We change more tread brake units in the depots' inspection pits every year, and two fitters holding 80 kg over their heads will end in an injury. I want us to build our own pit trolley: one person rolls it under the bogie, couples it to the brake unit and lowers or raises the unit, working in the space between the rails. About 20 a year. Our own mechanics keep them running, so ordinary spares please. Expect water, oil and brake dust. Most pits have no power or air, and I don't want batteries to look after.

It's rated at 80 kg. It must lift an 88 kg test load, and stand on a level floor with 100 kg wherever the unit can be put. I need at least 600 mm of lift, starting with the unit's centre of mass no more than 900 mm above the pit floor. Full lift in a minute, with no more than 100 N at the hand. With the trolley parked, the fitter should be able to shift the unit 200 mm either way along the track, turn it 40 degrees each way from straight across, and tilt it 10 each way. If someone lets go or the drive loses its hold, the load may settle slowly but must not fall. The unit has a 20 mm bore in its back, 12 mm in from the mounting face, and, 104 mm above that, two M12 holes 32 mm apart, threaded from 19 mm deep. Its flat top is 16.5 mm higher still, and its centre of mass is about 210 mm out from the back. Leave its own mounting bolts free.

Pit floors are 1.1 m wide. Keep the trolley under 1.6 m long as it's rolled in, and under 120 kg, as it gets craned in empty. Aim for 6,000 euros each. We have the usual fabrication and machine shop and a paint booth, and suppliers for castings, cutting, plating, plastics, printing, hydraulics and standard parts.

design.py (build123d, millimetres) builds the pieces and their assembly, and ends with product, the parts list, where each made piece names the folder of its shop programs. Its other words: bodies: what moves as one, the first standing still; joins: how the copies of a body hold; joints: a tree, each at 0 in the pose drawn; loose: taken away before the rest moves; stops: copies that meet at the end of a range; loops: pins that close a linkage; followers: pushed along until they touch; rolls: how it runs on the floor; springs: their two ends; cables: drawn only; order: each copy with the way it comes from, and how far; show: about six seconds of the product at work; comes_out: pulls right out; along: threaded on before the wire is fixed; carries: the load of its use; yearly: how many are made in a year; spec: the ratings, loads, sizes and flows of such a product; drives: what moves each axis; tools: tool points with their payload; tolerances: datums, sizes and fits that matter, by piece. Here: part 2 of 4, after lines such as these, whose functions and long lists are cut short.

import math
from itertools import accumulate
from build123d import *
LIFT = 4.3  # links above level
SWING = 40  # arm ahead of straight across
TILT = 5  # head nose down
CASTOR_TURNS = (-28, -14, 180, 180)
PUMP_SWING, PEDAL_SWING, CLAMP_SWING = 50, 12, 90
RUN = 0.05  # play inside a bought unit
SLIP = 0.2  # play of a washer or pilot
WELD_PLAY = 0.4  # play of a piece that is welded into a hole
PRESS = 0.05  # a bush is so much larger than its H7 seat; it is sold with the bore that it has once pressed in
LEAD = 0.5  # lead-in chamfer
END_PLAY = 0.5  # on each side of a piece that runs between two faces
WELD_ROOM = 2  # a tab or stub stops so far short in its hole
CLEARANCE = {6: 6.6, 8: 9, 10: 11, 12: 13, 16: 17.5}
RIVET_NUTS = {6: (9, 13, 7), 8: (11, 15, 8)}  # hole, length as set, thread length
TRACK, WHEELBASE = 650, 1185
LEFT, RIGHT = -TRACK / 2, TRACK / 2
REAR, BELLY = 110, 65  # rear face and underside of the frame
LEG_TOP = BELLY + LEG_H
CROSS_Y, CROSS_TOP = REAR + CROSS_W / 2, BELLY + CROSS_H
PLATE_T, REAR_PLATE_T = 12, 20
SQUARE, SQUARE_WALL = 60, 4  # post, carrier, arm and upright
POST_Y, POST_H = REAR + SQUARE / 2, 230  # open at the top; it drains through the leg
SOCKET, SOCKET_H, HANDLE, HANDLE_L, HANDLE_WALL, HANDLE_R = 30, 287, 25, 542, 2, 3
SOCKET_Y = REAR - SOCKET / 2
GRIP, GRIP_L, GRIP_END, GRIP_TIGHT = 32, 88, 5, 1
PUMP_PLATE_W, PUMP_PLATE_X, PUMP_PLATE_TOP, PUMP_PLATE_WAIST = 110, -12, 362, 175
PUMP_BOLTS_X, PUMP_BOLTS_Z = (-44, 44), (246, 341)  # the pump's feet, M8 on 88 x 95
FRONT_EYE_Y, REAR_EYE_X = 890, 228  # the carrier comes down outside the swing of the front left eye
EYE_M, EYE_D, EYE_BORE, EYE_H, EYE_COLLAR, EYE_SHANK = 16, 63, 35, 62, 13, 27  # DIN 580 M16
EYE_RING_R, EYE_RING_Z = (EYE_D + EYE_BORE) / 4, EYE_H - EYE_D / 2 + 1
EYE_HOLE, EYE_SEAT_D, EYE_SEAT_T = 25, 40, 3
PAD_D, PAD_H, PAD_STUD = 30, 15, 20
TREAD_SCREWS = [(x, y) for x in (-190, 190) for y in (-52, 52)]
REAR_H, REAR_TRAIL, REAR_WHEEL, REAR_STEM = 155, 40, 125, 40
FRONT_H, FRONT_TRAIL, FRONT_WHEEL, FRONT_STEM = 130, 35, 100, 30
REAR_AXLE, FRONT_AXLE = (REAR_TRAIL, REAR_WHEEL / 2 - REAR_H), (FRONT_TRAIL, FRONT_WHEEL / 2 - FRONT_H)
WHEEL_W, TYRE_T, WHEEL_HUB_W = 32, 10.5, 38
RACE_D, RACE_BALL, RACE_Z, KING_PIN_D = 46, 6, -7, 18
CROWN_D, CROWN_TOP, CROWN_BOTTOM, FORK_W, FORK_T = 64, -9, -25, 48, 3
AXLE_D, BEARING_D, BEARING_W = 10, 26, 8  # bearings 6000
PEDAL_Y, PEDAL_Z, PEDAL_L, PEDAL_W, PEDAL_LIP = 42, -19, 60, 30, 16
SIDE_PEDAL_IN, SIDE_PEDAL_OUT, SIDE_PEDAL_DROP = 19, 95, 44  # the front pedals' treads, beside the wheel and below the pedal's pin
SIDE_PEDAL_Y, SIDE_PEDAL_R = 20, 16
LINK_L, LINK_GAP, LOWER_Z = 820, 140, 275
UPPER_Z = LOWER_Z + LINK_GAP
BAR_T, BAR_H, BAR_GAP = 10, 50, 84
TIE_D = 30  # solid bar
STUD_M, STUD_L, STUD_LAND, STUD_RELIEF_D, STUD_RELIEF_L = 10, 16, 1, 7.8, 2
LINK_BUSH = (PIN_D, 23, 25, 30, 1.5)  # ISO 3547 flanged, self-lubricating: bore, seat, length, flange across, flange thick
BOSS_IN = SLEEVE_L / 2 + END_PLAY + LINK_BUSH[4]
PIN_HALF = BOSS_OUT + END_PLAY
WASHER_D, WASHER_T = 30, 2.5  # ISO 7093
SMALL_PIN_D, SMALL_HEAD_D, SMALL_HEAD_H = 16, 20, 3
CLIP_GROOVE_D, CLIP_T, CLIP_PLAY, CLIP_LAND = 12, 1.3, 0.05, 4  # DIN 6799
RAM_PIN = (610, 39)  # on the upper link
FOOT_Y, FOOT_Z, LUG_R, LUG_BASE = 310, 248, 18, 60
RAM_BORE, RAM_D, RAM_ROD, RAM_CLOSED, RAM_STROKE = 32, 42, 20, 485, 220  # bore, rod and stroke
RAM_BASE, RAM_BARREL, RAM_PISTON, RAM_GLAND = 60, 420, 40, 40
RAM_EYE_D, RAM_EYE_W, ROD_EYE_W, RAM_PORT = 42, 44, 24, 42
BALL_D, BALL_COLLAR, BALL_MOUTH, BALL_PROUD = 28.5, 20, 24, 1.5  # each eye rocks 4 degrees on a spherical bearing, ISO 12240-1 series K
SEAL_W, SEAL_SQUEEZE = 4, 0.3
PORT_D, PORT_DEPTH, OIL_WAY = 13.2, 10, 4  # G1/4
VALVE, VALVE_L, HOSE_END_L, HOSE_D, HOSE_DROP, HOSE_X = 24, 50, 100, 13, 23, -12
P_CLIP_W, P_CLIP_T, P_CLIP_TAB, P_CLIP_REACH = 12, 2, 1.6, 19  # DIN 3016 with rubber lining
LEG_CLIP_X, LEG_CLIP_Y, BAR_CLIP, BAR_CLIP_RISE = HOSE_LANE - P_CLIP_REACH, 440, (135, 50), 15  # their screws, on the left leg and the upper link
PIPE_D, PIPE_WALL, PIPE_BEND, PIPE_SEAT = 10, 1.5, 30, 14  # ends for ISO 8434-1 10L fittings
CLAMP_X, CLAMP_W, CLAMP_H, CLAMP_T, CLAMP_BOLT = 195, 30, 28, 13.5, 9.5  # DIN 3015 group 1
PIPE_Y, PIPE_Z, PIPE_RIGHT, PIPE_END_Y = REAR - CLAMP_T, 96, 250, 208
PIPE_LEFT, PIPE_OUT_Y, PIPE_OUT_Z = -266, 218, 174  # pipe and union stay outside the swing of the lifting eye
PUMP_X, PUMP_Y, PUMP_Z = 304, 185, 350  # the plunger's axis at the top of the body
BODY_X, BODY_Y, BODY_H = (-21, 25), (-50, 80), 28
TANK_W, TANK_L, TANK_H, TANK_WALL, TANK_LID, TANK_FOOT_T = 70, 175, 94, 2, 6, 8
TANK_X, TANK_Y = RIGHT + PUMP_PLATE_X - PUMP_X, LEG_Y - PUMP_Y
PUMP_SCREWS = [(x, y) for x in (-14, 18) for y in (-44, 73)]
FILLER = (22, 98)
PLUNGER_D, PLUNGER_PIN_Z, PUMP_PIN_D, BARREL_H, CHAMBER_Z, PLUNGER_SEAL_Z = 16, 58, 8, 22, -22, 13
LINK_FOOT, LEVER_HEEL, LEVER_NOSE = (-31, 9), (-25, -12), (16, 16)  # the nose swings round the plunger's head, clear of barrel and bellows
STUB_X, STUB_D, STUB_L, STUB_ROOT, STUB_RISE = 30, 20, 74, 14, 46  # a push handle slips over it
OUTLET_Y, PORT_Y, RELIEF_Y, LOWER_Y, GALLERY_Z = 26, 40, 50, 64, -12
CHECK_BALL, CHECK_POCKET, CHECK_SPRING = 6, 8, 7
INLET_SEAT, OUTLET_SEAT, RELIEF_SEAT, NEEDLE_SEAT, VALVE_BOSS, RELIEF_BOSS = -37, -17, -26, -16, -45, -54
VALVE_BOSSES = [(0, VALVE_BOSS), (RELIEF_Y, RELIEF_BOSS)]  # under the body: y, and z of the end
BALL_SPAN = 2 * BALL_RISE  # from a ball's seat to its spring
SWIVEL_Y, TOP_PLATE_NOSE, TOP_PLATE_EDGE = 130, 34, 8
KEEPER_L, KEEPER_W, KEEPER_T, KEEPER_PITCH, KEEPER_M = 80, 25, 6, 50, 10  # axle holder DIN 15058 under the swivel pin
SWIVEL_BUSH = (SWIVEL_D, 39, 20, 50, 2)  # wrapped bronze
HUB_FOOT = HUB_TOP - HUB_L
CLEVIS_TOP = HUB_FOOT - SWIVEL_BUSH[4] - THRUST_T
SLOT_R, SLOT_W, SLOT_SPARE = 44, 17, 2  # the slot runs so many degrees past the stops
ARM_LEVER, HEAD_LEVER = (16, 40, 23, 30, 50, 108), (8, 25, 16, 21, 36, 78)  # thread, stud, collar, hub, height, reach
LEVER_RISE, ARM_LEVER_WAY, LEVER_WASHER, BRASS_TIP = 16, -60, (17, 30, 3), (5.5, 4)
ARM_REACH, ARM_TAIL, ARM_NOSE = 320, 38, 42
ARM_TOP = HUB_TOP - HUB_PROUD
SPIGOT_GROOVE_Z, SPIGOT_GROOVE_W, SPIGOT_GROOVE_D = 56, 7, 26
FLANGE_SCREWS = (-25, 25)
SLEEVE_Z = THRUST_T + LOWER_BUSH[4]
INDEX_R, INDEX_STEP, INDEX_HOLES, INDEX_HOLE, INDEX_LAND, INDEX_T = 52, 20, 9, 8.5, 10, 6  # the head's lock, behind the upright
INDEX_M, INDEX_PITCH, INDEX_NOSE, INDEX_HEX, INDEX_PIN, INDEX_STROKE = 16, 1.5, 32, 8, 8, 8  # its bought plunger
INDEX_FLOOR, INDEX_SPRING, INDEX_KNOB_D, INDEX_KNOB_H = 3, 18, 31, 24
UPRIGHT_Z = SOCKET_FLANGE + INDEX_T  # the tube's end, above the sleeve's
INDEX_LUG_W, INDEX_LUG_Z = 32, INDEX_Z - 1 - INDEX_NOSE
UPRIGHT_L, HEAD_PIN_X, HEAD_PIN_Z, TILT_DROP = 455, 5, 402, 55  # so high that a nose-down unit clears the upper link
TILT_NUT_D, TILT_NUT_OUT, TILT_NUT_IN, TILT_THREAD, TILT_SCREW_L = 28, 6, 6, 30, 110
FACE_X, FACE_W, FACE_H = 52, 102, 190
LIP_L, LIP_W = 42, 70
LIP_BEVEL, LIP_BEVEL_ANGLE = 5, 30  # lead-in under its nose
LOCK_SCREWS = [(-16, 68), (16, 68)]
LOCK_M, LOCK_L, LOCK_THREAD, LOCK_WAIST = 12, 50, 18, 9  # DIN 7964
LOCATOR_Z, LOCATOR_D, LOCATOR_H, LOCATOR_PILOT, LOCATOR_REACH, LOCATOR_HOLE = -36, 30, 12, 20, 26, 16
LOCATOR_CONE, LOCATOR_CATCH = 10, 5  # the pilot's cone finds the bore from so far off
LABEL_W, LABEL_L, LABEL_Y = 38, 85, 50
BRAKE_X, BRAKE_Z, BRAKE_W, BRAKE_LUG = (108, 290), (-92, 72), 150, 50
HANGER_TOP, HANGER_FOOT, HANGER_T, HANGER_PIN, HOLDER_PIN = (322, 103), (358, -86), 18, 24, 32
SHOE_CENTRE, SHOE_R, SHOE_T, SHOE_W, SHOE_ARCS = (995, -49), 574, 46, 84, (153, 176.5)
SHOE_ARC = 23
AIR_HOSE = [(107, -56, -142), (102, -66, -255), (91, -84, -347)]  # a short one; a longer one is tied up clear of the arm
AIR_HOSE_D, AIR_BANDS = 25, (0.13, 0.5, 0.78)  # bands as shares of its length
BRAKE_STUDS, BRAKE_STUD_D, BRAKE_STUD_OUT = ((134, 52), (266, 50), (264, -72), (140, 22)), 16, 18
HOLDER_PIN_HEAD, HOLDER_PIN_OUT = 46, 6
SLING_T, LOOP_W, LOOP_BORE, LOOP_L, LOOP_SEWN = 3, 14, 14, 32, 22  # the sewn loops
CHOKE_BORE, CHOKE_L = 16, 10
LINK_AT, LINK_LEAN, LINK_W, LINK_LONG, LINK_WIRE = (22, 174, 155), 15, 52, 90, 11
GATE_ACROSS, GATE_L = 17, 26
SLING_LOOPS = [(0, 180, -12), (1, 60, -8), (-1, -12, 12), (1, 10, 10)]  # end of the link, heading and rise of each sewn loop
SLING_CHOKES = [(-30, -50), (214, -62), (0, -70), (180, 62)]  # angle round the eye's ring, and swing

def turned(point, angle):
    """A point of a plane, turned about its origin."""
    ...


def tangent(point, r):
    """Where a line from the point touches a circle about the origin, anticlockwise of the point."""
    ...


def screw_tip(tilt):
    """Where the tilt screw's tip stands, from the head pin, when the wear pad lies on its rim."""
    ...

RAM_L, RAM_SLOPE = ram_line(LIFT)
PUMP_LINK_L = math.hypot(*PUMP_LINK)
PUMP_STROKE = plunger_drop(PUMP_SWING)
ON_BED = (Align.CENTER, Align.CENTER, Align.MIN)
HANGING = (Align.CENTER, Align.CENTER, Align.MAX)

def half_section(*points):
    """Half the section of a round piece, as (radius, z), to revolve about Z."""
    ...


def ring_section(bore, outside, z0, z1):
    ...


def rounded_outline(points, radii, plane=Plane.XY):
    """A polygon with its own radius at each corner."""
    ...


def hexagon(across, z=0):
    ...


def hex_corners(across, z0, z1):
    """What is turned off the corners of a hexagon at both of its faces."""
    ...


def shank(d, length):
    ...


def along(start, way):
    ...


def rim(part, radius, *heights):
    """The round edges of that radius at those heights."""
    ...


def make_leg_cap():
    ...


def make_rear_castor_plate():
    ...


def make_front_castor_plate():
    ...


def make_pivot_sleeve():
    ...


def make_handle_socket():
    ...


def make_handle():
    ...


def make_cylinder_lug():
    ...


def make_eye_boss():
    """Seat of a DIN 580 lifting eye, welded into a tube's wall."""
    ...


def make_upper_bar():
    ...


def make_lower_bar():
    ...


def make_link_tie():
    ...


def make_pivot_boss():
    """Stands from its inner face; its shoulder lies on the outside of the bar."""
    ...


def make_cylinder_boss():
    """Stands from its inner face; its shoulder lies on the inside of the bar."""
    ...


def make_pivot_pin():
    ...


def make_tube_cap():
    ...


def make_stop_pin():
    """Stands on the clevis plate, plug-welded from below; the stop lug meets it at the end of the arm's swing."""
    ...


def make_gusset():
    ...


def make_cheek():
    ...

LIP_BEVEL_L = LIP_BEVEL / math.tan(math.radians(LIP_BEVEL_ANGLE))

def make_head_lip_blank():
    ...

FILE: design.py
def make_head_lip():
    """Rides up onto the flat top of the brake unit and keeps it square while the lock screws go in."""
    with BuildPart() as lip:
        add(make_head_lip_blank())
        with BuildSketch(Plane.XZ):
            Polygon((LIP_L - LIP_BEVEL_L, 0), (LIP_L, 0), (LIP_L, LIP_BEVEL), align=None)
        extrude(amount=LIP_W, both=True, mode=Mode.SUBTRACT)
    return lip.part


def make_locator():
    """Enters the bore in the back of the brake unit and takes its weight."""
    pilot, tip = (LOCATOR_PILOT - SLIP) / 2, LOCATOR_H + LOCATOR_REACH
    with BuildPart() as locator:
        Cylinder(LOCATOR_D / 2, LOCATOR_H, align=ON_BED)
        revolve(half_section((0, 0), (pilot, 0), (pilot, tip - LOCATOR_CONE), (pilot - LOCATOR_CATCH, tip), (0, tip)), Axis.Z)
        Cylinder((LOCATOR_HOLE - WELD_PLAY) / 2, BAR_T - WELD_ROOM, align=HANGING)
        chamfer(locator.edges().group_by(Axis.Z)[0], LEAD)
    return locator.part


# ================================================================ standard parts
HEXAGONS = {6: (10, 4), 8: (13, 5.3), 10: (16, 6.4), 12: (18, 7.5), 16: (24, 10)}  # across flats, head height


def make_hex_bolt(d, length):
    across, high = HEXAGONS[d]
    with BuildPart() as bolt:
        extrude(hexagon(across), high)
        revolve(hex_corners(across, 0, high), Axis.Z, mode=Mode.SUBTRACT)
        revolve(shank(d, length), Axis.Z)
    return bolt.part


def make_locknut(d, metal, high):
    across = HEXAGONS[d][0]
    with BuildPart() as nut:
        extrude(hexagon(across), metal)
        revolve(hex_corners(across, 0, metal), Axis.Z, mode=Mode.SUBTRACT)
        revolve(half_section((0, metal), (0.47 * across, metal), (0.47 * across, high - 1), (0.4 * across, high), (0, high)), Axis.Z)
        Hole(d / 2)
    return nut.part


def make_cap_screw(d, length, head, key):
    with BuildPart() as screw:
        Cylinder(head / 2, d, align=ON_BED)
        chamfer(screw.edges().group_by(Axis.Z)[-1], d / 12)
        revolve(shank(d, length), Axis.Z)
        extrude(hexagon(key, d), -0.55 * d, mode=Mode.SUBTRACT)
    return screw.part


def make_captive_screw():
    with BuildPart() as screw:
        add(make_cap_screw(LOCK_M, LOCK_L, 18, 10))
        revolve(ring_section(LOCK_WAIST, LOCK_M + 1, LOCK_THREAD - LOCK_L, 0), Axis.Z, mode=Mode.SUBTRACT)
    return screw.part


def make_button_screw(d, length, head, key):
    high = 0.55 * d
    with BuildPart() as screw:
        with BuildSketch(Plane.XZ):
            with BuildLine():
                Polyline((0.2 * head, high), (0, high), (0, 0), (head / 2, 0), (head / 2, 0.15 * high))
                RadiusArc((head / 2, 0.15 * high), (0.2 * head, high), -0.6 * head)
            make_face()
        revolve(axis=Axis.Z)
        revolve(shank(d, length), Axis.Z)
        extrude(hexagon(key, high), -0.6 * high, mode=Mode.SUBTRACT)
    return screw.part


def make_set_screw(d, length):
    with BuildPart() as screw:
        revolve(shank(d, length), Axis.Z)
        extrude(hexagon(d / 2), -d / 2, mode=Mode.SUBTRACT)
    return screw.part


def make_ring(bore, outside, high):
    with BuildPart() as ring:
        revolve(ring_section(bore, outside, 0, high), Axis.Z)
    return ring.part


def make_flanged_bush(bore, seat, length, flange, thick):
    """The flange lies under z = 0."""
    with BuildPart() as bush:
        Cylinder((seat + PRESS) / 2, length - thick, align=ON_BED)
        Cylinder(flange / 2, thick, align=HANGING)
        Hole(bore / 2)
        chamfer(bush.edges().group_by(Axis.Z)[-1] + rim(bush, bore / 2, -thick), LEAD)
    return bush.part


def make_plain_bush(bore, seat, length):
    with BuildPart() as bush:
        Cylinder((seat + PRESS) / 2, length, align=ON_BED)
        Hole(bore / 2)
        chamfer(bush.edges().filter_by(GeomType.CIRCLE), LEAD)
    return bush.part


def make_rivet_nut(d):
    """Its head is flush with z = 0."""
    hole, length, threaded = RIVET_NUTS[d]
    r, sleeve = hole / 2, hole / 2 - 0.75
    with BuildPart() as nut:
        revolve(half_section((sleeve, 0), (r + LEAD, 0), (r, -LEAD), (r, -length), (d / 2, -length), (d / 2, threaded - length), (sleeve, threaded - length)), Axis.Z)
    return nut.part


def make_o_ring(bore, cord):
    with BuildPart() as ring:
        Torus((bore + cord) / 2, cord / 2)
    return ring.part


def make_clip():
    with BuildPart() as clip:
        with BuildSketch():
            Circle(23 / 2)
            Circle(CLIP_GROOVE_D / 2, mode=Mode.SUBTRACT)
            Rectangle(12, 10.3, align=(Align.MIN, Align.CENTER), mode=Mode.SUBTRACT)
        extrude(amount=CLIP_T)
    return clip.part


def make_keeper():
    with BuildPart() as keeper:
        Box(KEEPER_L, KEEPER_W, KEEPER_T, align=HANGING)
        with GridLocations(KEEPER_PITCH, 0, 2, 1):
            Hole(CLEARANCE[KEEPER_M] / 2)
    return keeper.part


def make_lifting_eye():
    with BuildPart() as eye:
        revolve(half_section((0, 0), (EYE_BORE / 2, 0), (EYE_BORE / 2, EYE_COLLAR / 2), (EYE_BORE / 2 - 7, EYE_COLLAR - 2), (0, EYE_COLLAR - 2)), Axis.Z)
        with Locations((0, 0, EYE_RING_Z)):
            Torus(EYE_RING_R, (EYE_D - EYE_BORE) / 4 - 0.25, rotation=(90, 0, 0))
        revolve(shank(EYE_M, EYE_SHANK), Axis.Z)
    return eye.part


def make_clamp_lever(d, stud, collar, hub, high, reach, tip=None):
    """Its collar is on z = 0, the stud points down and the handle along X."""
    root = 0.75 * high
    end = root + reach * math.tan(math.radians(LEVER_RISE))
    with BuildPart() as lever:
        with BuildSketch(Plane.XZ):
            SlotCenterPoint((reach / 2, (root + end) / 2), (0, root), collar / 2)
        extrude(amount=collar / 3, both=True)
        fillet(lever.edges().group_by(Axis.Y)[0] + lever.edges().group_by(Axis.Y)[-1], collar / 8)
        revolve(half_section((0, 0), (collar / 2, 0), (collar / 2, high / 4), (hub / 2, high / 4), (hub / 2, high - 3), (hub / 2 - 3, high), (0, high)), Axis.Z)
        revolve(shank(d, stud - (tip[1] if tip else 0)), Axis.Z)
        if tip:
            Cylinder(tip[0] / 2, stud, align=HANGING)
    return lever.part


INDEX_STEM, INDEX_TAIL = 5, 4


def make_index_plunger():
    """Its hexagon hangs under z = 0."""
    with BuildPart() as body:
        extrude(hexagon(19), -INDEX_HEX)
        revolve(hex_corners(19, -INDEX_HEX, 0), Axis.Z, mode=Mode.SUBTRACT)
        Cylinder(INDEX_M / 2, INDEX_NOSE, align=ON_BED)
        chamfer(body.edges().group_by(Axis.Z)[-1], 2 * LEAD)
        Hole((INDEX_TAIL + SLIP) / 2)
        with Locations((0, 0, INDEX_NOSE)):
            Hole((INDEX_PIN + RUN) / 2, INDEX_NOSE - INDEX_FLOOR)
    return body.part


def make_index_pin():
    """With its knob, which rests against the plunger's hexagon; pulled, the step in its stem meets the floor of the bore."""
    tip, shoulder, step, knob = INDEX_NOSE + INDEX_STROKE, INDEX_FLOOR + INDEX_SPRING, INDEX_FLOOR + INDEX_STROKE, -INDEX_HEX - INDEX_KNOB_H
    pin, stem, tail, grip = INDEX_PIN / 2, INDEX_STEM / 2, INDEX_TAIL / 2, INDEX_KNOB_D / 2
    with BuildPart() as index:
        revolve(half_section((0, tip), (pin - 1, tip), (pin, tip - 1), (pin, shoulder), (stem, shoulder), (stem, step), (tail, step), (tail, -INDEX_HEX),
                             (8, -INDEX_HEX), (8, knob + 13), (grip, knob + 8), (grip, knob), (0, knob)), Axis.Z)
        fillet(index.edges().group_by(Axis.Z)[0], 4)
    return index.part


P_CLIP_Z = HOSE_D / 2 + P_CLIP_T


def make_hose_clip():
    """About its screw, on its seat; the hose runs along Y."""
    with BuildPart() as clip:
        with BuildSketch(Plane.XZ):
            with Locations((-P_CLIP_W / 2, 0)):
                Rectangle(P_CLIP_REACH + P_CLIP_W / 2, P_CLIP_TAB, align=(Align.MIN, Align.MIN))
            with Locations((P_CLIP_REACH, P_CLIP_Z)):
                Circle(P_CLIP_Z)
                Circle(HOSE_D / 2, mode=Mode.SUBTRACT)
        extrude(amount=P_CLIP_W / 2, both=True)
        Hole(CLEARANCE[6] / 2)
    return clip.part


def make_grease_nipple():
    with BuildPart() as nipple:
        revolve(shank(6, 5.5), Axis.Z)
        extrude(hexagon(7), 3)
        revolve(half_section((0, 3), (2.9, 3), (2, 6), (3.25, 8), (3.25, 9), (2, 10.5), (0, 10.5)), Axis.Z)
        Hole(1)
    return nipple.part


def make_rest_pad():
    with BuildPart() as pad:
        Cylinder(PAD_D / 2, PAD_H, align=ON_BED)
        fillet(pad.edges().group_by(Axis.Z)[-1], 3)
        revolve(shank(8, PAD_STUD), Axis.Z)
    return pad.part


def make_grip():
    """z = 0 is the end of the handle."""
    with BuildPart() as grip:
        with BuildSketch(Plane.XY.offset(GRIP_END)):
            RectangleRounded(GRIP, GRIP, 8)
        extrude(amount=-GRIP_L)
        with BuildSketch(Plane.XY.offset(GRIP_END)):
            RectangleRounded(GRIP + 3, GRIP + 3, 11)
        extrude(amount=-8)
        fillet(grip.edges().group_by(Axis.Z)[-1], 4)
        with BuildSketch():
            RectangleRounded(HANDLE - GRIP_TIGHT, HANDLE - GRIP_TIGHT, HANDLE_R - GRIP_TIGHT / 2)
        extrude(amount=-GRIP_L, mode=Mode.SUBTRACT)
    return grip.part


def make_rating_plate():
    with BuildPart() as plate:
        with BuildSketch():
            RectangleRounded(LABEL_W, LABEL_L, 3)
        extrude(amount=0.5)
    return plate.part


def make_clamp_half():
    """Parted on z = 0, the pipe along X."""
    with BuildPart() as half:
        with Locations((0, -CLAMP_BOLT / 2, 0)):
            Box(CLAMP_W, CLAMP_H, CLAMP_T, align=ON_BED)
        fillet(half.edges().filter_by(Axis.Z), 3)
        with Locations((0, -CLAMP_BOLT, 0)):
            Hole(CLEARANCE[6] / 2)
        Cylinder(PIPE_D / 2, CLAMP_W, rotation=(0, 90, 0), mode=Mode.SUBTRACT)
    return half.part


# ================================================================ castor: about the swivel's axis on the mounting face, trailing along Y
def make_castor_head(stem):
    race = CROWN_TOP - 6
    with BuildPart() as head:
        revolve(half_section((0, race - 6), (20, race - 6), (20, race - 0.1), (KING_PIN_D / 2, race - 0.1), (KING_PIN_D / 2, RACE_Z + 2), (29, RACE_Z + 2), (29, -2),
                             (27, 0), (6, 0), (6, stem), (0, stem)), Axis.Z)
        with Locations((0, 0, RACE_Z)):
            Torus(RACE_D / 2, RACE_BALL / 2, mode=Mode.SUBTRACT)
    return head.part


def make_castor_balls():
    with BuildPart() as balls:
        revolve(ring_section(RACE_D - 3, RACE_D + 3, -0.5, 0.5), Axis.Z)
        with PolarLocations(RACE_D / 2, 12):
            Sphere(RACE_BALL / 2 - 0.02, rotation=(0, 0, 0))
    return balls.part


def make_castor_fork(axle):
    r = CROWN_D / 2
    leg = [(-20, CROWN_BOTTOM + 8), (axle[0] - 14, axle[1] - 14), (axle[0] + 14, axle[1] - 14), (axle[0] + 12, CROWN_BOTTOM - 20), (20, CROWN_BOTTOM + 8)]
    with BuildPart() as fork:
        revolve(half_section((KING_PIN_D / 2 + RUN, CROWN_TOP), (KING_PIN_D / 2 + RUN, CROWN_TOP - 6), (22, CROWN_TOP - 6), (22, CROWN_BOTTOM + 4), (r - FORK_T, CROWN_BOTTOM + 4), (r - FORK_T, CROWN_BOTTOM),
                             (r, CROWN_BOTTOM), (r, CROWN_TOP - 4), (r - 4, CROWN_TOP)), Axis.Z)
        with Locations((0, 0, RACE_Z)):
            Torus(RACE_D / 2, RACE_BALL / 2, mode=Mode.SUBTRACT)
        for x in (-FORK_W / 2, FORK_W / 2 - FORK_T):
            extrude(rounded_outline(leg, (0, 13, 13, 20, 0), Plane.YZ.offset(x)), FORK_T)
        with Locations(along((0, *axle), (1, 0, 0))):
            Cylinder(7.5, FORK_W)
            Cylinder(7.5, WHEEL_HUB_W, mode=Mode.SUBTRACT)
            Hole(AXLE_D / 2 + 0.1)
        with Locations(*[(x * (PEDAL_W / 2 + 2), PEDAL_Y - 7, PEDAL_Z) for x in (-1, 1)]):
            Box(FORK_T, 26, 10)
        with Locations(along((0, PEDAL_Y, PEDAL_Z), (1, 0, 0))):
            Cylinder(2.5, PEDAL_W + 4)
    return fork.part


def make_castor_pedal(axle, wheel):
    """Total stop: its shoe comes down on the tread. About its pin."""
    hub = turned((axle[0] - PEDAL_Y, axle[1] - PEDAL_Z), PEDAL_SWING)
    shoe = turned((wheel / 2 + 5, 0), 58)
    shoe = (hub[0] + shoe[0], hub[1] + shoe[1])
    with BuildPart() as pedal:
        with BuildSketch(Plane.YZ):
            Circle(5.5)
            Polygon((0, 2), (PEDAL_L - PEDAL_LIP, -1), (PEDAL_L, 3), (PEDAL_L, 6), (PEDAL_L - PEDAL_LIP, 2.5), (0, 5.5), align=None)
            Polygon((shoe[0] - 2, shoe[1]), (shoe[0] + 2, shoe[1]), (shoe[0] + 2, 1), (shoe[0] - 2, 1), align=None)
            with Locations(shoe):
                Circle(5)
            Circle(2.5 + RUN, mode=Mode.SUBTRACT)
        extrude(amount=PEDAL_W / 2, both=True)
    return pedal.part


def make_left_side_pedal():
    """A front castor's pedal is cranked down beside the wheel and out past the castor plate, so that a shoe reaches it whichever way the castor trails."""
    near, knee, low = SIDE_PEDAL_Y, PEDAL_L - PEDAL_LIP, -SIDE_PEDAL_DROP
    tread = [(SIDE_PEDAL_IN, near), (SIDE_PEDAL_OUT, near), (SIDE_PEDAL_OUT, PEDAL_L), (SIDE_PEDAL_IN, PEDAL_L)]
    with BuildPart() as pedal:
        add(make_castor_pedal(FRONT_AXLE, FRONT_WHEEL))
        with Locations((0, near, 0)):
            Box(SIDE_PEDAL_IN, knee - near, FORK_T, align=Align.MIN)
        with BuildSketch(Plane.YZ.offset(SIDE_PEDAL_IN)):
            Polygon((near, low), (PEDAL_L, low), (knee, FORK_T), (near, FORK_T), align=None)
        extrude(amount=FORK_T)
        extrude(rounded_outline(tread, (0, SIDE_PEDAL_R, SIDE_PEDAL_R, 0), Plane.XY.offset(low)), -FORK_T)
    return pedal.part


def make_right_side_pedal():
    with BuildPart() as pedal:
        mirror(make_left_side_pedal(), about=Plane.YZ)
    return pedal.part


def make_wheel_centre(wheel):
    seat, hub, edge, r = BEARING_D / 2, WHEEL_HUB_W / 2, WHEEL_W / 2 - 1, wheel / 2 - TYRE_T
    with BuildPart() as centre:
        revolve(half_section((seat - 2, 0), (r, 0), (r, edge), (r - 5, edge), (r - 9, 6), (22, 6), (19, hub), (seat, hub), (seat, hub - BEARING_W), (seat - 2, hub - BEARING_W)), Axis.Z)
        mirror(about=Plane.XY)
    return centre.part


def make_wheel_tyre(wheel):
    with BuildPart() as tyre:
        revolve(ring_section(wheel - 2 * TYRE_T, wheel, -WHEEL_W / 2, WHEEL_W / 2), Axis.Z)
        fillet(tyre.edges().filter_by(GeomType.CIRCLE).group_by(SortBy.RADIUS)[-1], 7)
    return tyre.part


# ================================================================ cylinder: along Z, the barrel about its eye, the rod about its own
PISTON_TOP = RAM_CLOSED - RAM_BASE
GLAND_TOP = -RAM_BASE - RAM_STROKE - RAM_PISTON


def eye_seat(width):
    """Room for the ball and its collars in an eye whose axis is X."""
    with BuildPart(mode=Mode.PRIVATE) as seat:
        Sphere((BALL_D + RUN) / 2, rotation=(0, 90, 0))
        Cylinder(BALL_MOUTH / 2, width, rotation=(0, 90, 0))
    return seat.part


def make_eye_ball(width):
    with BuildPart() as ball:
        Sphere(BALL_D / 2)
        Cylinder(BALL_COLLAR / 2, width)
        Box(BALL_D + 1, BALL_D + 1, width, mode=Mode.INTERSECT)
        Hole(SMALL_PIN_D / 2)
    return ball.part


def make_cylinder_barrel():
    r = RAM_D / 2
    with BuildPart() as barrel:
        revolve(half_section((0, -15), (13, -15), (r, -25), (r, -RAM_BARREL), (RAM_BORE / 2, -RAM_BARREL), (RAM_BORE / 2, -RAM_BASE), (0, -RAM_BASE)), Axis.Z)
        Cylinder(RAM_EYE_D / 2, RAM_EYE_W - 2 * BALL_PROUD, rotation=(0, 90, 0))
        add(eye_seat(RAM_EYE_W), mode=Mode.SUBTRACT)
        with Locations(along((0, -r - 2, -RAM_PORT), (0, -1, 0))):
            Cylinder(11, 8, align=HANGING)
            Hole(PORT_D / 2, PORT_DEPTH + 2)
            Hole(OIL_WAY / 2, r + 4)
        with Locations((0, 0, -RAM_BASE)):
            Cylinder(OIL_WAY / 2 + 1, RAM_BASE - RAM_PORT + 3, align=ON_BED, mode=Mode.SUBTRACT)
    return barrel.part


def make_cylinder_gland():
    """With the stop tube that ends the stroke, and a vent for the dry side."""
    bore, rod, end = RAM_BORE / 2, RAM_ROD / 2 + RUN, -RAM_BARREL
    with BuildPart() as gland:
        revolve(half_section((rod, end - 8), (RAM_D / 2, end - 8), (RAM_D / 2, end), (bore, end), (bore, end + RAM_GLAND), (bore - 1, end + RAM_GLAND), (bore - 1, GLAND_TOP), (rod + 2, GLAND_TOP),
                             (rod + 2, end + RAM_GLAND), (rod, end + RAM_GLAND)), Axis.Z)
        revolve(ring_section(RAM_ROD, RAM_ROD + 6, end - 6, end - 2), Axis.Z, mode=Mode.SUBTRACT)
        revolve(ring_section(RAM_BORE - 3.2, RAM_BORE + 1, end + 28.6, end + 31.4), Axis.Z, mode=Mode.SUBTRACT)
        with Locations((0, rod + 3.4, end - 8)):
            Cylinder(0.75, 70, align=ON_BED, mode=Mode.SUBTRACT)
    return gland.part


def make_cylinder_rod():
    with BuildPart() as rod:
        revolve(half_section((0, 16), (RAM_ROD / 2, 16), (RAM_ROD / 2, PISTON_TOP - RAM_PISTON), (7, PISTON_TOP - RAM_PISTON), (7, PISTON_TOP - 14), (0, PISTON_TOP - 14)), Axis.Z)
        Cylinder(RAM_EYE_D / 2, ROD_EYE_W - 2 * BALL_PROUD, rotation=(0, 90, 0))
        add(eye_seat(ROD_EYE_W), mode=Mode.SUBTRACT)
    return rod.part


def make_cylinder_piston():
    with BuildPart() as piston:
        Cylinder(RAM_BORE / 2 - RUN, RAM_PISTON, align=HANGING)
        with Locations((0, 0, -10)):
            Cylinder(7, RAM_PISTON, align=HANGING, mode=Mode.SUBTRACT)
        revolve(ring_section(RAM_BORE - 2 * SEAL_W, RAM_BORE, -12, -5), Axis.Z, mode=Mode.SUBTRACT)
        revolve(ring_section(RAM_BORE - 4, RAM_BORE, -32, -22), Axis.Z, mode=Mode.SUBTRACT)
    return piston.part


def make_piston_seal():
    """U-cup, open to the oil; drawn free, it stands proud of its groove and of the bore."""
    out, inner = RAM_BORE / 2 + SEAL_SQUEEZE, RAM_BORE / 2 - SEAL_W - SEAL_SQUEEZE
    with BuildPart() as seal:
        revolve(half_section((inner, 0), (out, 0), (out, 6), (out - 1, 6), (out - 2, 3), (inner + 1, 6), (inner, 6)), Axis.Z)
    return seal.part


def make_flow_valve():
    """z = 0 is the face of the cylinder's port; the hose leaves along -Y."""
    end = VALVE / 2 - VALVE_L
    with BuildPart() as valve:
        with Locations((0, VALVE / 2, 0)):
            Box(VALVE, VALVE_L, VALVE, align=(Align.CENTER, Align.MAX, Align.MIN))
        chamfer(valve.edges().filter_by(Axis.Y), 2)
        Cylinder(PORT_D / 2, PORT_DEPTH, align=HANGING)
        with Locations((0, 0, VALVE / 2)):
            Cylinder(OIL_WAY / 2 + 1, VALVE / 2 + PORT_DEPTH + 3, align=(Align.CENTER, Align.CENTER, Align.MAX), mode=Mode.SUBTRACT)
        with Locations(along((0, end, VALVE / 2), (0, -1, 0))):
            Hole(OIL_WAY / 2, -end)
            Hole(PORT_D / 2, PORT_DEPTH + 2)
        with Locations((0, 0, VALVE)):
            Hole(3, 8)
    return valve.part


def make_valve_knob(d):
    with BuildPart() as knob:
        Cylinder(d / 2, 14, align=ON_BED)
        fillet(knob.edges().group_by(Axis.Z)[-1], 4)
        Cylinder(3, 6, align=HANGING)
    return knob.part


def make_hose_fitting(stud):
    """Union nut and crimped ferrule of the hose, along Z: on a G1/4 stud, or on a cutting ring that takes the pipe."""
    with BuildPart() as fitting:
        for z, across, high in ((0, 19, 14), (22, 17, 6), (34, 19, 14)):
            extrude(hexagon(across, z), high)
        Cylinder(7, HOSE_END_L - 40, align=ON_BED)
        with Locations((0, 0, HOSE_END_L - 44)):
            Cylinder(9, 44, align=ON_BED)
        if stud:
            Cylinder(PORT_D / 2, PORT_DEPTH, align=HANGING)
        else:
            Cylinder(PIPE_D / 2, PIPE_SEAT, align=ON_BED, mode=Mode.SUBTRACT)
        Hole(3)
        with Locations((0, 0, HOSE_END_L)):
            Hole(HOSE_D / 2, 30)
    return fitting.part


def make_pump_elbow():
    """Along Z from the pump's port; the pipe enters along +Y."""
    reach, seat = PUMP_X + BODY_X[0] - PIPE_RIGHT, PIPE_END_Y - PUMP_Y - PORT_Y
    with BuildPart() as elbow:
        extrude(hexagon(19), 8)
        Cylinder(PORT_D / 2, PORT_DEPTH, align=HANGING)
        Cylinder(7, reach, align=ON_BED)
        with Locations((0, 0, reach)):
            Box(17, 17, 17)
        with BuildSketch(along((0, seat, reach), (0, -1, 0))):
            RegularPolygon(19 / 2, 6, major_radius=False)
        extrude(amount=PIPE_SEAT)
        with Locations(along((0, seat - PIPE_SEAT, reach), (0, -1, 0))):
            Cylinder(7, PIPE_SEAT - seat, align=HANGING)
            Hole(PIPE_D / 2, PIPE_SEAT)
            Hole(3, PIPE_SEAT - seat + 3.5)
        with Locations((0, 0, -PORT_DEPTH)):
            Cylinder(2.5, PORT_DEPTH + reach, align=ON_BED, mode=Mode.SUBTRACT)
    return elbow.part


# ================================================================ hand pump: about the plunger's axis at the top of the body
def make_pump_tank():
    foot_z = sum(PUMP_BOLTS_Z) / 2 - PUMP_Z
    with BuildPart() as tank:
        with Locations((TANK_X, TANK_Y + TANK_FOOT_T, -BODY_H)):
            Box(TANK_W, TANK_L, TANK_H, align=(Align.CENTER, Align.MIN, Align.MAX))
        fillet(tank.edges().filter_by(Axis.Z).group_by(Axis.Y)[-1], 12)
        with BuildSketch(Plane.XY.offset(-BODY_H - TANK_LID)):
            with Locations((TANK_X, TANK_Y + TANK_FOOT_T + TANK_L / 2)):
                RectangleRounded(TANK_W - 2 * TANK_WALL, TANK_L - 2 * TANK_WALL, 10)
        extrude(amount=TANK_LID + TANK_WALL - TANK_H, mode=Mode.SUBTRACT)
        with BuildSketch(Plane.XZ.offset(-TANK_Y)):
            with Locations((TANK_X, foot_z)):
                RectangleRounded(PUMP_PLATE_W - 4, PUMP_BOLTS_Z[1] - PUMP_BOLTS_Z[0] + 20, 8)
                with GridLocations(PUMP_BOLTS_X[1] - PUMP_BOLTS_X[0], PUMP_BOLTS_Z[1] - PUMP_BOLTS_Z[0], 2, 2):
                    Circle(8 / 2, mode=Mode.SUBTRACT)
        extrude(amount=-TANK_FOOT_T)
        with BuildSketch(Plane.XY.offset(-BODY_H)):
            with Locations((0, LOWER_Y / 2 - 3)):
                SlotCenterToCenter(LOWER_Y - 6, 22, rotation=90)
            with Locations(FILLER):
                Circle(7)
            with Locations(*PUMP_SCREWS):
                Circle(6 / 2)
        extrude(amount=-TANK_LID, mode=Mode.SUBTRACT)
    return tank.part


def make_pump_body():
    """Tank, strainer, inlet check, plunger, outlet check, gallery, port. The lowering valve leads from the gallery back to the tank;
    the relief valve does so from the plunger's side of the outlet check, so that it limits what is lifted and cannot let a raised load down."""
    way, pocket = OIL_WAY / 2, CHECK_POCKET / 2
    with BuildPart() as body:
        with Locations((sum(BODY_X) / 2, sum(BODY_Y) / 2, 0)):
            Box(BODY_X[1] - BODY_X[0], BODY_Y[1] - BODY_Y[0], BODY_H, align=HANGING)
        fillet(body.edges().filter_by(Axis.Z), 6)
        Cylinder(12, BARREL_H, align=ON_BED)
        for y, end in VALVE_BOSSES:
            with Locations((0, y, -BODY_H)):
                Cylinder(8, -BODY_H - end, align=HANGING)
        with Locations(along((0, *LINK_FOOT), (1, 0, 0))):
            Cylinder(7, 36)
        with Locations((0, LINK_FOOT[0], 0)):
            Box(36, 14, LINK_FOOT[1], align=ON_BED)
        with Locations(along((0, *LINK_FOOT), (1, 0, 0))):
            Hole(PUMP_PIN_D / 2)
        top = CHAMBER_Z + 4 + PUMP_STROKE
        cage = INLET_SEAT + BALL_SPAN + CHECK_SPRING
        revolve(half_section((0, VALVE_BOSS), (pocket, VALVE_BOSS), (pocket, cage), (way, cage), (way, CHAMBER_Z), (9.5, CHAMBER_Z), (9.5, top), (PLUNGER_D / 2, top),
                             (PLUNGER_D / 2, BARREL_H), (0, BARREL_H)), Axis.Z, mode=Mode.SUBTRACT)
        revolve(ring_section(PLUNGER_D, PLUNGER_D + 3.2, PLUNGER_SEAL_Z - 1.4, PLUNGER_SEAL_Z + 1.4), Axis.Z, mode=Mode.SUBTRACT)
        with Locations((0, OUTLET_Y, 0)):
            Hole(pocket, -OUTLET_SEAT)
            Hole(way, -CHAMBER_Z + 1)
        with Locations(along((0, 0, CHAMBER_Z + 1.5), (0, 1, 0))):
            Cylinder(way - 0.25, RELIEF_Y, align=ON_BED, mode=Mode.SUBTRACT)
        with Locations(along((0, OUTLET_Y, GALLERY_Z), (0, 1, 0))):
            Cylinder(way + 0.5, LOWER_Y - OUTLET_Y, align=ON_BED, mode=Mode.SUBTRACT)
        with Locations(along((BODY_X[0], PORT_Y, GALLERY_Z), (-1, 0, 0))):
            Hole(PORT_D / 2, PORT_DEPTH + 2)
            Hole(way, -BODY_X[0])
        with Locations((0, RELIEF_Y, RELIEF_BOSS)):
            Cylinder(pocket, RELIEF_SEAT - RELIEF_BOSS, align=ON_BED, mode=Mode.SUBTRACT)
            Cylinder(way, CHAMBER_Z + OIL_WAY - RELIEF_BOSS, align=ON_BED, mode=Mode.SUBTRACT)
        with Locations((0, LOWER_Y, 0)):
            Hole(pocket, -NEEDLE_SEAT)
            Hole(way, BODY_H)
        with Locations(*PUMP_SCREWS):
            Hole(CLEARANCE[6] / 2)
    return body.part


def make_pump_plunger():
    foot = CHAMBER_Z + PUMP_STROKE
    r = (PLUNGER_D - RUN) / 2
    with BuildPart() as plunger:
        revolve(half_section((0, foot), (9, foot), (9, foot + 4), (r, foot + 4), (r, PLUNGER_PIN_Z + 6), (r - 2, PLUNGER_PIN_Z + 8), (0, PLUNGER_PIN_Z + 8)), Axis.Z)
        with Locations(along((0, 0, PLUNGER_PIN_Z), (1, 0, 0))):
            Hole(PUMP_PIN_D / 2)
    return plunger.part


def make_pump_bellows():
    folds, pitch = 4, 11
    outside = [(r, k * pitch + z) for k in range(folds) for r, z in ((14.5, 0), (18, pitch / 2))] + [(13, folds * pitch), (PLUNGER_D / 2 + 1.5, folds * pitch + 4)]
    with BuildPart() as bellows:
        revolve(half_section(*outside, *[(r - 1.5, z) for r, z in outside[:0:-1]], (12, 1), (12, 0)), Axis.Z)
    return bellows.part


def make_pump_lever():
    """About the plunger's pin."""
    root = LEVER_NOSE
    with BuildPart() as lever:
        with BuildSketch(Plane.YZ):
            SlotCenterPoint((LEVER_HEEL[0] / 2, LEVER_HEEL[1] / 2), (0, 0), 14)
            SlotCenterPoint((root[0] / 2, root[1] / 2), root, 14)
        extrude(amount=18, both=True)
        with Locations((0, 14, 0)):
            Box(PLUNGER_D + 4, 60, 60, align=(Align.CENTER, Align.MAX, Align.CENTER), mode=Mode.SUBTRACT)
        with Locations(along((0, *root), (1, 0, 0))):
            Cylinder(11, STUB_X + 12, align=ON_BED)
        with Locations(along((0, 0, 0), (1, 0, 0)), along((0, *LEVER_HEEL), (1, 0, 0))):
            Hole((PUMP_PIN_D + RUN) / 2)
        with Locations(along((STUB_X, *root), (0, *turned((1, 0), STUB_RISE)))):
            Cylinder(STUB_D / 2 - 1, STUB_ROOT, align=ON_BED)
            Cylinder(12 / 2, STUB_ROOT, align=ON_BED, mode=Mode.SUBTRACT)
    return lever.part

def make_pump_stub():
    with BuildPart() as stub:
        Cylinder(STUB_D / 2, STUB_L, align=ON_BED)
        chamfer(stub.edges().group_by(Axis.Z)[-1], 2 * LEAD)
        revolve(shank(12, STUB_ROOT - 1), Axis.Z)
    return stub.part


def make_pump_link():
    """The two side links with their pins; Z runs from the foot pin to the lever's heel."""
    with BuildPart() as link:
        for x in (-21.5, 18.5):
            with BuildSketch(Plane.YZ.offset(x)):
                SlotCenterPoint((0, PUMP_LINK_L / 2), (0, 0), 14)
            extrude(amount=3)
        with Locations(along((0, 0, 0), (1, 0, 0)), along((0, 0, PUMP_LINK_L), (1, 0, 0))):
            Cylinder((PUMP_PIN_D - RUN) / 2, 47)
    return link.part


def make_plain_pin(d, length):
    with BuildPart() as pin:
        Cylinder(d / 2, length)
        chamfer(pin.edges().filter_by(GeomType.CIRCLE), LEAD)
    return pin.part


def make_ball(d):
    with BuildPart() as ball:
        Sphere(d / 2)
    return ball.part


def make_valve_plug(length):
    with BuildPart() as plug:
        extrude(hexagon(11), 4)
        Cylinder(CHECK_POCKET / 2, length, align=HANGING)
    return plug.part


def make_suction_pipe():
    drop = TANK_H + BODY_H + VALVE_BOSS - TANK_WALL - 4
    with BuildPart() as pipe:
        seat = INLET_SEAT - VALVE_BOSS
        revolve(half_section((OIL_WAY / 2, seat), (4, seat), (4, 16 - drop), (10, 16 - drop), (10, -drop), (0, -drop), (0, 1 - drop), (9, 1 - drop), (9, 15 - drop), (OIL_WAY / 2, 15 - drop)), Axis.Z)
        with Locations((0, 0, 8 - drop)):
            with PolarLocations(9.5, 8):
                Box(4, 3, 10, mode=Mode.SUBTRACT)
    return pipe.part


def make_lowering_screw():
    """Its cone shuts the seat at z = 0."""
    way, top = OIL_WAY / 2, -NEEDLE_SEAT
    with BuildPart() as screw:
        revolve(half_section((0, -1.5), (way - 1.5, -1.5), (way + 0.5, 0.5), (way + 0.5, 8), (4, 8), (4, top + 30), (0, top + 30)), Axis.Z)
        with BuildSketch(Plane.XY.offset(top + 30)):
            Circle(14)
            with PolarLocations(17, 6):
                Circle(5, mode=Mode.SUBTRACT)
        extrude(amount=14)
    return screw.part


def make_filler_cap():
    with BuildPart() as cap:
        Cylinder(10, 12, align=ON_BED)
        chamfer(cap.edges().group_by(Axis.Z)[-1], 2)
        Cylinder(7, TANK_LID + 2, align=HANGING)
        Hole(0.75)
    return cap.part


# ================================================================ the load and the slings
def make_brake_body():
    back, top, side = FACE_X + BAR_T, FACE_H / 2 - BAR_T - END_PLAY, BRAKE_W / 2
    with BuildPart() as body:
        with Locations((sum(BRAKE_X) / 2, 0, sum(BRAKE_Z) / 2)):
            Box(BRAKE_X[1] - BRAKE_X[0], BRAKE_W, BRAKE_Z[1] - BRAKE_Z[0])
        fillet(body.edges(), 18)
        with Locations((sum(BRAKE_X) / 2, 0, BRAKE_Z[0] + 20)):  # air cylinder and its cover
            Cylinder(84, 52, align=HANGING)
        with Locations((sum(BRAKE_X) / 2, 0, BRAKE_Z[0] - 32)):
            Cylinder(90, 12, align=HANGING)
        with Locations((sum(BRAKE_X) / 2, 0, BRAKE_Z[0] - 44)):
            Cone(60, 80, 12, align=HANGING)
        with Locations(along((back + LOCATOR_H, 0, -12), (1, 0, 0))):  # slack adjuster's cover
            Cone(56, 70, BRAKE_X[0] - back, align=ON_BED)
        with Locations((back, 0, top)):  # lug for the lock screws
            Box(BRAKE_LUG, 64, 56, align=(Align.MIN, Align.CENTER, Align.MAX))
        with Locations((AIR_HOSE[0][0], AIR_HOSE[0][1], AIR_HOSE[0][2])):  # air inlet
            Cylinder(17, 40, align=ON_BED)
        with Locations(along((AIR_HOSE[0][0] - 4, -20, -108), (0, 1, 0))):
            Cylinder(26, 96)
        with BuildSketch(Plane.XZ):  # horn that carries the hangers
            SlotCenterPoint((HANGER_TOP[0] - 25, HANGER_TOP[1] - 30), HANGER_TOP, 56)
            with Locations(HANGER_TOP):
                Circle(HANGER_PIN / 2, mode=Mode.SUBTRACT)
        extrude(amount=side - HANGER_T, both=True)
        with Locations(along((BRAKE_X[1] - 10, 0, -40), (1, 0, 0))):  # push rod
            Cylinder(34, 26, align=ON_BED)
        with BuildSketch(Plane.XZ):  # fixing lugs and rib
            with Locations((134, 48), (266, 48), (264, -70)):
                RectangleRounded(38, 42, 6)
            with Locations((240, -48)):
                Rectangle(84, 10)
            with Locations((134, -2)):
                Circle(22)
            with Locations(BRAKE_STUDS[-1]):
                Circle(BRAKE_STUD_D - 4)
        extrude(amount=side + BRAKE_STUD_OUT, both=True)
        with Locations(along((134, -side - BRAKE_STUD_OUT, -4), (0, -1, 0))):  # dished cap of the adjuster's spindle
            Hole(14, 3)
        with BuildSketch(Plane.XZ):  # cast ribs on both flanks
            with Locations((197, -70), (220, -70), (215, 42), (232, 42)):
                SlotOverall(38, 7, rotation=90)
            with Locations((174, 44), (180, 30)):
                SlotOverall(30, 6, rotation=-30)
        extrude(amount=side + 6, both=True)
        with BuildSketch(Plane.XZ.offset(side)):  # cored pocket between the front lugs
            with Locations((250, -10)):
                RectangleRounded(36, 54, 8)
        extrude(amount=-8, mode=Mode.SUBTRACT)
        with BuildSketch(Plane.XY.offset(BRAKE_Z[1])):  # breather plug
            with Locations((240, -36)):
                RegularPolygon(12, 6, major_radius=False)
        extrude(amount=10)
        with Locations(*[along((x, -side - BRAKE_STUD_OUT, z), (0, -1, 0)) for x, z in BRAKE_STUDS]):
            Hole(BRAKE_STUD_D / 2, 24)
        with Locations(along((back + LOCATOR_H, 0, LOCATOR_Z), (-1, 0, 0))):
            Hole(LOCATOR_PILOT / 2, LOCATOR_REACH + 4)
        with Locations(*[along((back, y, z), (-1, 0, 0)) for y, z in LOCK_SCREWS]):
            Hole(LOCK_M / 2, BRAKE_LUG - 4)  # M12, behind a counterbore that takes the lock screw's loose thread as the head docks
            Hole(CLEARANCE[LOCK_M] / 2, LOCK_THREAD + 1)
    return body.part


def make_brake_hanger():
    """About its upper pin."""
    foot = (HANGER_FOOT[0] - HANGER_TOP[0], HANGER_FOOT[1] - HANGER_TOP[1])
    way = math.degrees(math.atan2(foot[1], foot[0]))
    flank = [turned(p, way) for p in ((0, -38), (math.hypot(*foot), -22), (math.hypot(*foot), 22), (0, 38))]
    with BuildPart() as hanger:
        with BuildSketch(Plane.XZ):
            Circle(39)
            Polygon(*flank, align=None)
            with Locations(foot):
                Circle(27)
                Circle(HOLDER_PIN / 2, mode=Mode.SUBTRACT)
            Circle(HANGER_PIN / 2, mode=Mode.SUBTRACT)
        extrude(amount=HANGER_T / 2, both=True)
    return hanger.part


def make_holder_pin():
    """With the large washer at each of its ends."""
    with BuildPart() as pin:
        Cylinder(HOLDER_PIN / 2, BRAKE_W / 2 + HOLDER_PIN_OUT, align=ON_BED)
        revolve(ring_section(HOLDER_PIN, HOLDER_PIN_HEAD, BRAKE_W / 2, (BRAKE_W + HOLDER_PIN_OUT) / 2), Axis.Z)
        mirror(about=Plane.XY)
    return pin.part


def make_shoe_holder():
    outline = [(352, 120), (322, 150), (367, 231), (440, 226), (440, -250), (371, -257), (304, -171), (306, -60), (306, 0), (345, 60)]
    with BuildPart() as holder:
        with BuildSketch(Plane.XZ):
            Polygon(*outline, align=None)
            with Locations(SHOE_CENTRE):
                Circle(SHOE_R + SHOE_T, mode=Mode.SUBTRACT)
        extrude(amount=SHOE_W / 2, both=True)
        with BuildSketch(Plane.XZ):  # open between its two webs at the ends
            with Locations((335, 200), (320, -215)):
                Rectangle(70, 110)
        extrude(amount=SHOE_W / 2 - 14, both=True, mode=Mode.SUBTRACT)
        with Locations(along((HANGER_FOOT[0], 0, HANGER_FOOT[1]), (0, 1, 0))):
            Hole(HOLDER_PIN / 2)
        with Locations(*[along((x, 0, z), (0, 1, 0)) for x, z in ((406, 210), (380, -238), (362, -197))]):
            Hole(6)
        with BuildSketch(Plane.XZ):  # slots for the shoes' keys
            with Locations(Location((386, 126), 72), Location((370, -145), 96)):
                SlotOverall(36, 12)
        extrude(amount=SHOE_W, both=True, mode=Mode.SUBTRACT)
    return holder.part


def make_brake_shoe():
    """About the wheel's centre."""
    with BuildPart() as shoe:
        revolve(ring_section(2 * SHOE_R, 2 * (SHOE_R + SHOE_T), -SHOE_W / 2, SHOE_W / 2), Axis.Z, SHOE_ARC)
    return shoe.part


AIR_RUN = Spline(*AIR_HOSE, tangents=((0, 0, -1), Vector(AIR_HOSE[-1]) - Vector(AIR_HOSE[-2])))


def make_air_hose():
    with BuildPart() as hose:
        with BuildSketch(along(AIR_RUN @ 0, AIR_RUN % 0)):
            Circle(AIR_HOSE_D / 2)
        sweep(path=AIR_RUN)
        with BuildSketch(along(AIR_RUN @ 1, AIR_RUN % 1)):
            RegularPolygon(16, 6, major_radius=False)
        extrude(amount=-26)
    return hose.part


def make_sewn_loop(bore):
    """About the wire that it hangs on, which runs along Y; the sling leaves along X."""
    x, y = tangent((LOOP_L, 0), bore / 2)
    u, v = (p * (1 + 2 * SLING_T / bore) for p in (x, y))
    end = LOOP_L + LOOP_SEWN
    with BuildPart() as loop:
        with BuildSketch(Plane.XZ):
            Circle(bore / 2 + SLING_T)
            Polygon((u, -v), (LOOP_L, -SLING_T), (end, -SLING_T), (end, SLING_T), (LOOP_L, SLING_T), (u, v), align=None)
            Circle(bore / 2, mode=Mode.SUBTRACT)
            Polygon((x, -y), (LOOP_L, 0), (x, y), align=None, mode=Mode.SUBTRACT)
        extrude(amount=LOOP_W / 2, both=True)
    return loop.part


def make_choke():
    """A sewn loop that is passed through a lifting eye, and the sling through it, and drawn tight."""
    with BuildPart() as choke:
        add(make_sewn_loop(CHOKE_BORE))
        with BuildSketch(Plane.YZ.offset(LOOP_L)):
            RectangleRounded(LOOP_W + 2 * SLING_T, 4 * SLING_T, SLING_T)
        extrude(amount=CHOKE_L / 2, both=True)
    return choke.part


def on_link(end, heading, rise):
    """Where a sewn loop hangs on the master link."""
    return MASTER_LINK * Pos(0, end * (LINK_LONG - LINK_W) / 2, 0) * Rot(0, 0, heading) * Pos(LINK_W / 2, 0, 0) * Rot(0, -rise, 0)


def on_eye(eye, height, swing):
    """Where a choke sits on a lifting eye: so many degrees round the ring, and swung so far out of its plane."""
    return eye * Pos(0, 0, EYE_SEAT_T + EYE_RING_Z) * Rot(0, -height, 0) * Pos(EYE_RING_R, 0, 0) * Rot(90, swing, 0)


def make_sling(rows, loop, choke):
    """Flat webbing that lies along the rows, from a sewn loop to a choke."""
    start, finish = (Plane(end * Pos(LOOP_L + LOOP_SEWN / 2, 0, 0)) for end in (loop, choke))
    points = [start.origin, *[Vector(row[:3]) for row in rows], finish.origin]
    legs = [b - a for a, b in zip(points, points[1:])]
    steps = [0, *accumulate(leg.length for leg in legs)]
    sections = []
    for before, after, (*_, twist, width) in zip(legs, legs[1:], rows):
        way = (before.normalized() + after.normalized()).normalized()
        sections.append((way, way.cross(Vector(0, 0, 1)).normalized().rotate(Axis((0, 0, 0), way), twist), width))
    head, tail = (end.y_dir * math.copysign(1, end.y_dir.dot(nearest[1])) for end, nearest in ((start, sections[0]), (finish, sections[-1])))
    sections = [(start.x_dir, head, LOOP_W - 2), *sections, (-finish.x_dir, tail, LOOP_W - 2)]
    corners = [[point + across * (u * width / 2) + across.cross(way) * (v * SLING_T / 2) for u, v in ((-1, -1), (1, -1), (1, 1), (-1, 1))] for point, (way, across, width) in zip(points, sections)]
    selvedges = [Edge.make_spline(list(line), tangents=[start.x_dir, -finish.x_dir], parameters=steps, scale=False) for line in zip(*corners)]
    with BuildPart() as sling:
        add(Solid(Shell([Face.make_surface_from_curves(selvedges[k - 1], selvedges[k]) for k in range(4)] + [Face(Wire.make_polygon(corners[k])) for k in (0, -1)])))
        with Locations(loop):
            add(make_sewn_loop(LOOP_BORE))
        with Locations(choke):
            add(make_choke())
    return sling.part


def make_cable_tie():
    """Round the upper link's rear tie and the hose under it; X is the tie's axis."""
    with BuildPart() as band:
        with BuildSketch(Plane.YZ):
            for grow, mode in ((1.2, Mode.ADD), (0, Mode.SUBTRACT)):
                with BuildSketch(mode=mode):
                    Circle(TIE_D / 2 + grow)
                    with Locations((0, -HOSE_DROP)):
                        Circle(HOSE_D / 2 + 3 + grow)
                    make_hull()
            with Locations((0, TIE_D / 2 + 0.6)):
                Rectangle(7, 5, align=(Align.CENTER, Align.MIN))
            with Locations(Location((0, TIE_D / 2 + 3), 192)):
                Rectangle(45, 1.2, align=(Align.MIN, Align.CENTER))
        extrude(amount=2.4, both=True)
    return band.part


def make_master_link():
    """With a screw gate, so that the slings' loops go on after the slings have been choked on their eyes."""
    with BuildPart() as link:
        with BuildSketch(mode=Mode.PRIVATE) as oval:
            SlotOverall(LINK_LONG, LINK_W, rotation=90)
        run = oval.sketch.wire()
        with BuildSketch(along(run @ 0, run % 0)):
            Circle(LINK_WIRE / 2)
        sweep(path=run)
        with BuildSketch(along((LINK_W / 2, 0, 0), (0, 1, 0))):
            RegularPolygon(GATE_ACROSS / 2, 6, major_radius=False)
        extrude(amount=GATE_L / 2, both=True)
    return link.part


# ================================================================ where the bodies stand
X_WAY, X_BACK, Y_WAY, Y_BACK, DOWN = Rot(0, 90, 0), Rot(0, -90, 0), Rot(-90, 0, 0), Rot(90, 0, 0), Rot(180, 0, 0)  # turn a piece's Z that way
BOTH_SIDES = (X_BACK, X_WAY)
SIDEWAYS = Plane.YZ.location  # a flat piece's x forward, its y up
STANDING = Plane(origin=(0, 0, 0), x_dir=(0, 0, 1), z_dir=(-1, 0, 0)).location  # a tube's x up, its y forward

LOWER = Pos(LEFT, POST_Y, LOWER_Z) * Rot(LIFT, 0, 0)
UPPER = Pos(LEFT, POST_Y, UPPER_Z) * Rot(LIFT, 0, 0)
CARRIER = Pos((UPPER * Pos(0, LINK_L, 0)).position)
PIVOTS = [Pos(LOWER.position), Pos(UPPER.position), CARRIER * Pos(0, 0, -LINK_GAP), CARRIER]
BOSSES = [link * Pos(0, y, 0) * side * Pos(0, 0, BOSS_IN) for link in (LOWER, UPPER) for y in (0, LINK_L) for side in BOTH_SIDES]
RAM_TOP = UPPER * Pos(0, *RAM_PIN)
STUDS = [pin * side * Pos(0, 0, PIN_HALF) for pin in (*PIVOTS, RAM_TOP) for side in BOTH_SIDES]
FOOT = Pos(LEFT, FOOT_Y, FOOT_Z)
ROD = FOOT * Rot(RAM_SLOPE - 90, 0, 0)
BARREL = ROD * Pos(0, 0, RAM_L)
FLOW = BARREL * Pos(0, -RAM_D / 2 - 2, -RAM_PORT) * Y_BACK
RAM_HOSE = FLOW * Pos(0, VALVE / 2 - VALVE_L, VALVE / 2) * Y_BACK
PIPE_HOSE = Pos(PIPE_LEFT, PIPE_OUT_Y - PIPE_SEAT, PIPE_OUT_Z) * Y_WAY
HOSE_CLIPS = [Pos(LEFT + LEG_CLIP_X, LEG_CLIP_Y, LEG_TOP), UPPER * Pos(BAR_GAP / 2, *BAR_CLIP) * Rot(BAR_CLIP_RISE, 0, 0) * X_BACK * Rot(0, 0, 180)]
SWIVEL = CARRIER * Pos(0, SWIVEL_Y, 0)
CLEVIS = SWIVEL * Pos(0, 0, CLEVIS_TOP - PLATE_T)
ARM = SWIVEL * Rot(0, 0, SWING)
HUB = ARM * Pos(0, 0, HUB_FOOT)
TIP = ARM * Pos(ARM_REACH, 0, ARM_TOP)
SLEEVE = Pos(TIP.position) * Pos(0, 0, SLEEVE_Z)
UPRIGHT = SLEEVE * Pos(0, 0, UPRIGHT_Z)
HEAD_PIN = UPRIGHT * Pos(HEAD_PIN_X, 0, HEAD_PIN_Z)
HEAD = HEAD_PIN * Rot(0, TILT, 0)
FACE = HEAD * Pos(FACE_X, 0, 0) * SIDEWAYS
TILT_SCREW = HEAD_PIN * Pos(screw_tip(TILT) - TILT_SCREW_L, 0, -TILT_DROP) * X_BACK
STOP = ARM * Rot(0, 0, 90) * Pos(SLOT_R, 0, CLEVIS_TOP)
ARM_CLAMP = Pos(STOP.position) * Pos(0, 0, -PLATE_T) * Rot(0, 0, ARM_LEVER_WAY) * DOWN
HEAD_CLAMP = SLEEVE * Pos(0, SPIGOT_GROOVE_D / 2 + HEAD_LEVER[1], SPIGOT_GROOVE_Z) * Y_WAY * Rot(0, 0, -90)
INDEX = TIP * Pos(0, INDEX_R, INDEX_LUG_Z)
FLANGE_NUTS = [TIP * Pos(x, 0, -SQUARE) * DOWN for x in FLANGE_SCREWS]
REST = Pos(LEFT, POST_Y + LINK_L, LEG_TOP)
TREAD_HOLES = [Pos(x, CROSS_Y + y, CROSS_TOP) for x, y in TREAD_SCREWS]
PUMP = Pos(PUMP_X, PUMP_Y, PUMP_Z)
LEVER = PUMP * Pos(0, 0, PLUNGER_PIN_Z)
STUB = Pos(STUB_X, *LEVER_NOSE) * Rot(STUB_RISE - 90, 0, 0) * Pos(0, 0, STUB_ROOT)
CORNERS = [Pos(x, y, z) for y, z in ((0, REAR_H), (WHEELBASE, FRONT_H)) for x in (LEFT, RIGHT)]
CASTOR_SEATS = [corner * Pos(0, 0, plate) for corner, plate in zip(CORNERS, 2 * [REAR_PLATE_T] + 2 * [PLATE_T])]
CASTORS = [corner * Rot(0, 0, turn) for corner, turn in zip(CORNERS, CASTOR_TURNS)]
WHEELS = [castor * Pos(0, *axle) * X_WAY for castor, axle in zip(CASTORS, 2 * [REAR_AXLE] + 2 * [FRONT_AXLE])]
PEDALS = [castor * Pos(0, PEDAL_Y, PEDAL_Z) for castor in CASTORS]
WHEEL_BEARINGS = [wheel * Pos(0, 0, z) for wheel in WHEELS for z in (-WHEEL_HUB_W / 2, WHEEL_HUB_W / 2 - BEARING_W)]
EYES = [Pos(x, FRONT_EYE_Y, LEG_TOP) for x in (LEFT, RIGHT)] + [Pos(x, CROSS_Y, CROSS_TOP) * Rot(0, 0, 90) for x in (-REAR_EYE_X, REAR_EYE_X)]
CLAMPS = [Pos(x, PIPE_Y, PIPE_Z) * Y_BACK for x in (-CLAMP_X, CLAMP_X)]
PUMP_BOLTS = [Pos(RIGHT + PUMP_PLATE_X + x, REAR, z) * Y_BACK for z in PUMP_BOLTS_Z for x in PUMP_BOLTS_X]
HANDLES = [Pos(x, SOCKET_Y, REAR_H + REAR_PLATE_T) for x in (LEFT, RIGHT)]
MASTER_LINK = Pos(LINK_AT) * Rot(LINK_LEAN, 0, 0)
SLING_ENDS = [(on_link(*loop), on_eye(eye, *choke)) for loop, eye, choke in zip(SLING_LOOPS, EYES, SLING_CHOKES)]
RELIEF_SPRING = RELIEF_SEAT - BALL_SPAN - RELIEF_BOSS - 8

if __name__ == "__main__":
    leg_cap, tube_cap, sleeve, tie = make_leg_cap(), make_tube_cap(), make_pivot_sleeve(), make_link_tie()
    rear_plate, front_plate, socket, lug = make_rear_castor_plate(), make_front_castor_plate(), make_handle_socket(), make_cylinder_lug()
    eye_boss, eye, handle, grip = make_eye_boss(), make_lifting_eye(), make_handle(), make_grip()
    lower_bar, upper_bar, boss, ram_boss, pivot_pin = make_lower_bar(), make_upper_bar(), make_pivot_boss(), make_cylinder_boss(), make_pivot_pin()
    gusset, cheek, clip, nipple = make_gusset(), make_cheek(), make_clip(), make_grease_nipple()
    large_rivet_nut, stop_pin, hose_clip = make_rivet_nut(8), make_stop_pin(), make_hose_clip()
    link_bush, swivel_bush = make_flanged_bush(*LINK_BUSH), make_flanged_bush(*SWIVEL_BUSH)
    castor_nut, locknut = make_locknut(12, 10.8, 14.4), make_locknut(STUD_M, 8.4, 11.4)
    pin_washer, set_screw = make_ring(STUD_M + 0.5, WASHER_D, WASHER_T), make_set_screw(8, 10)
    tread_screw, clamp_half, clamp_screw = make_button_screw(6, 10, 10.5, 4), make_clamp_half(), make_cap_screw(6, 40, 10, 5)
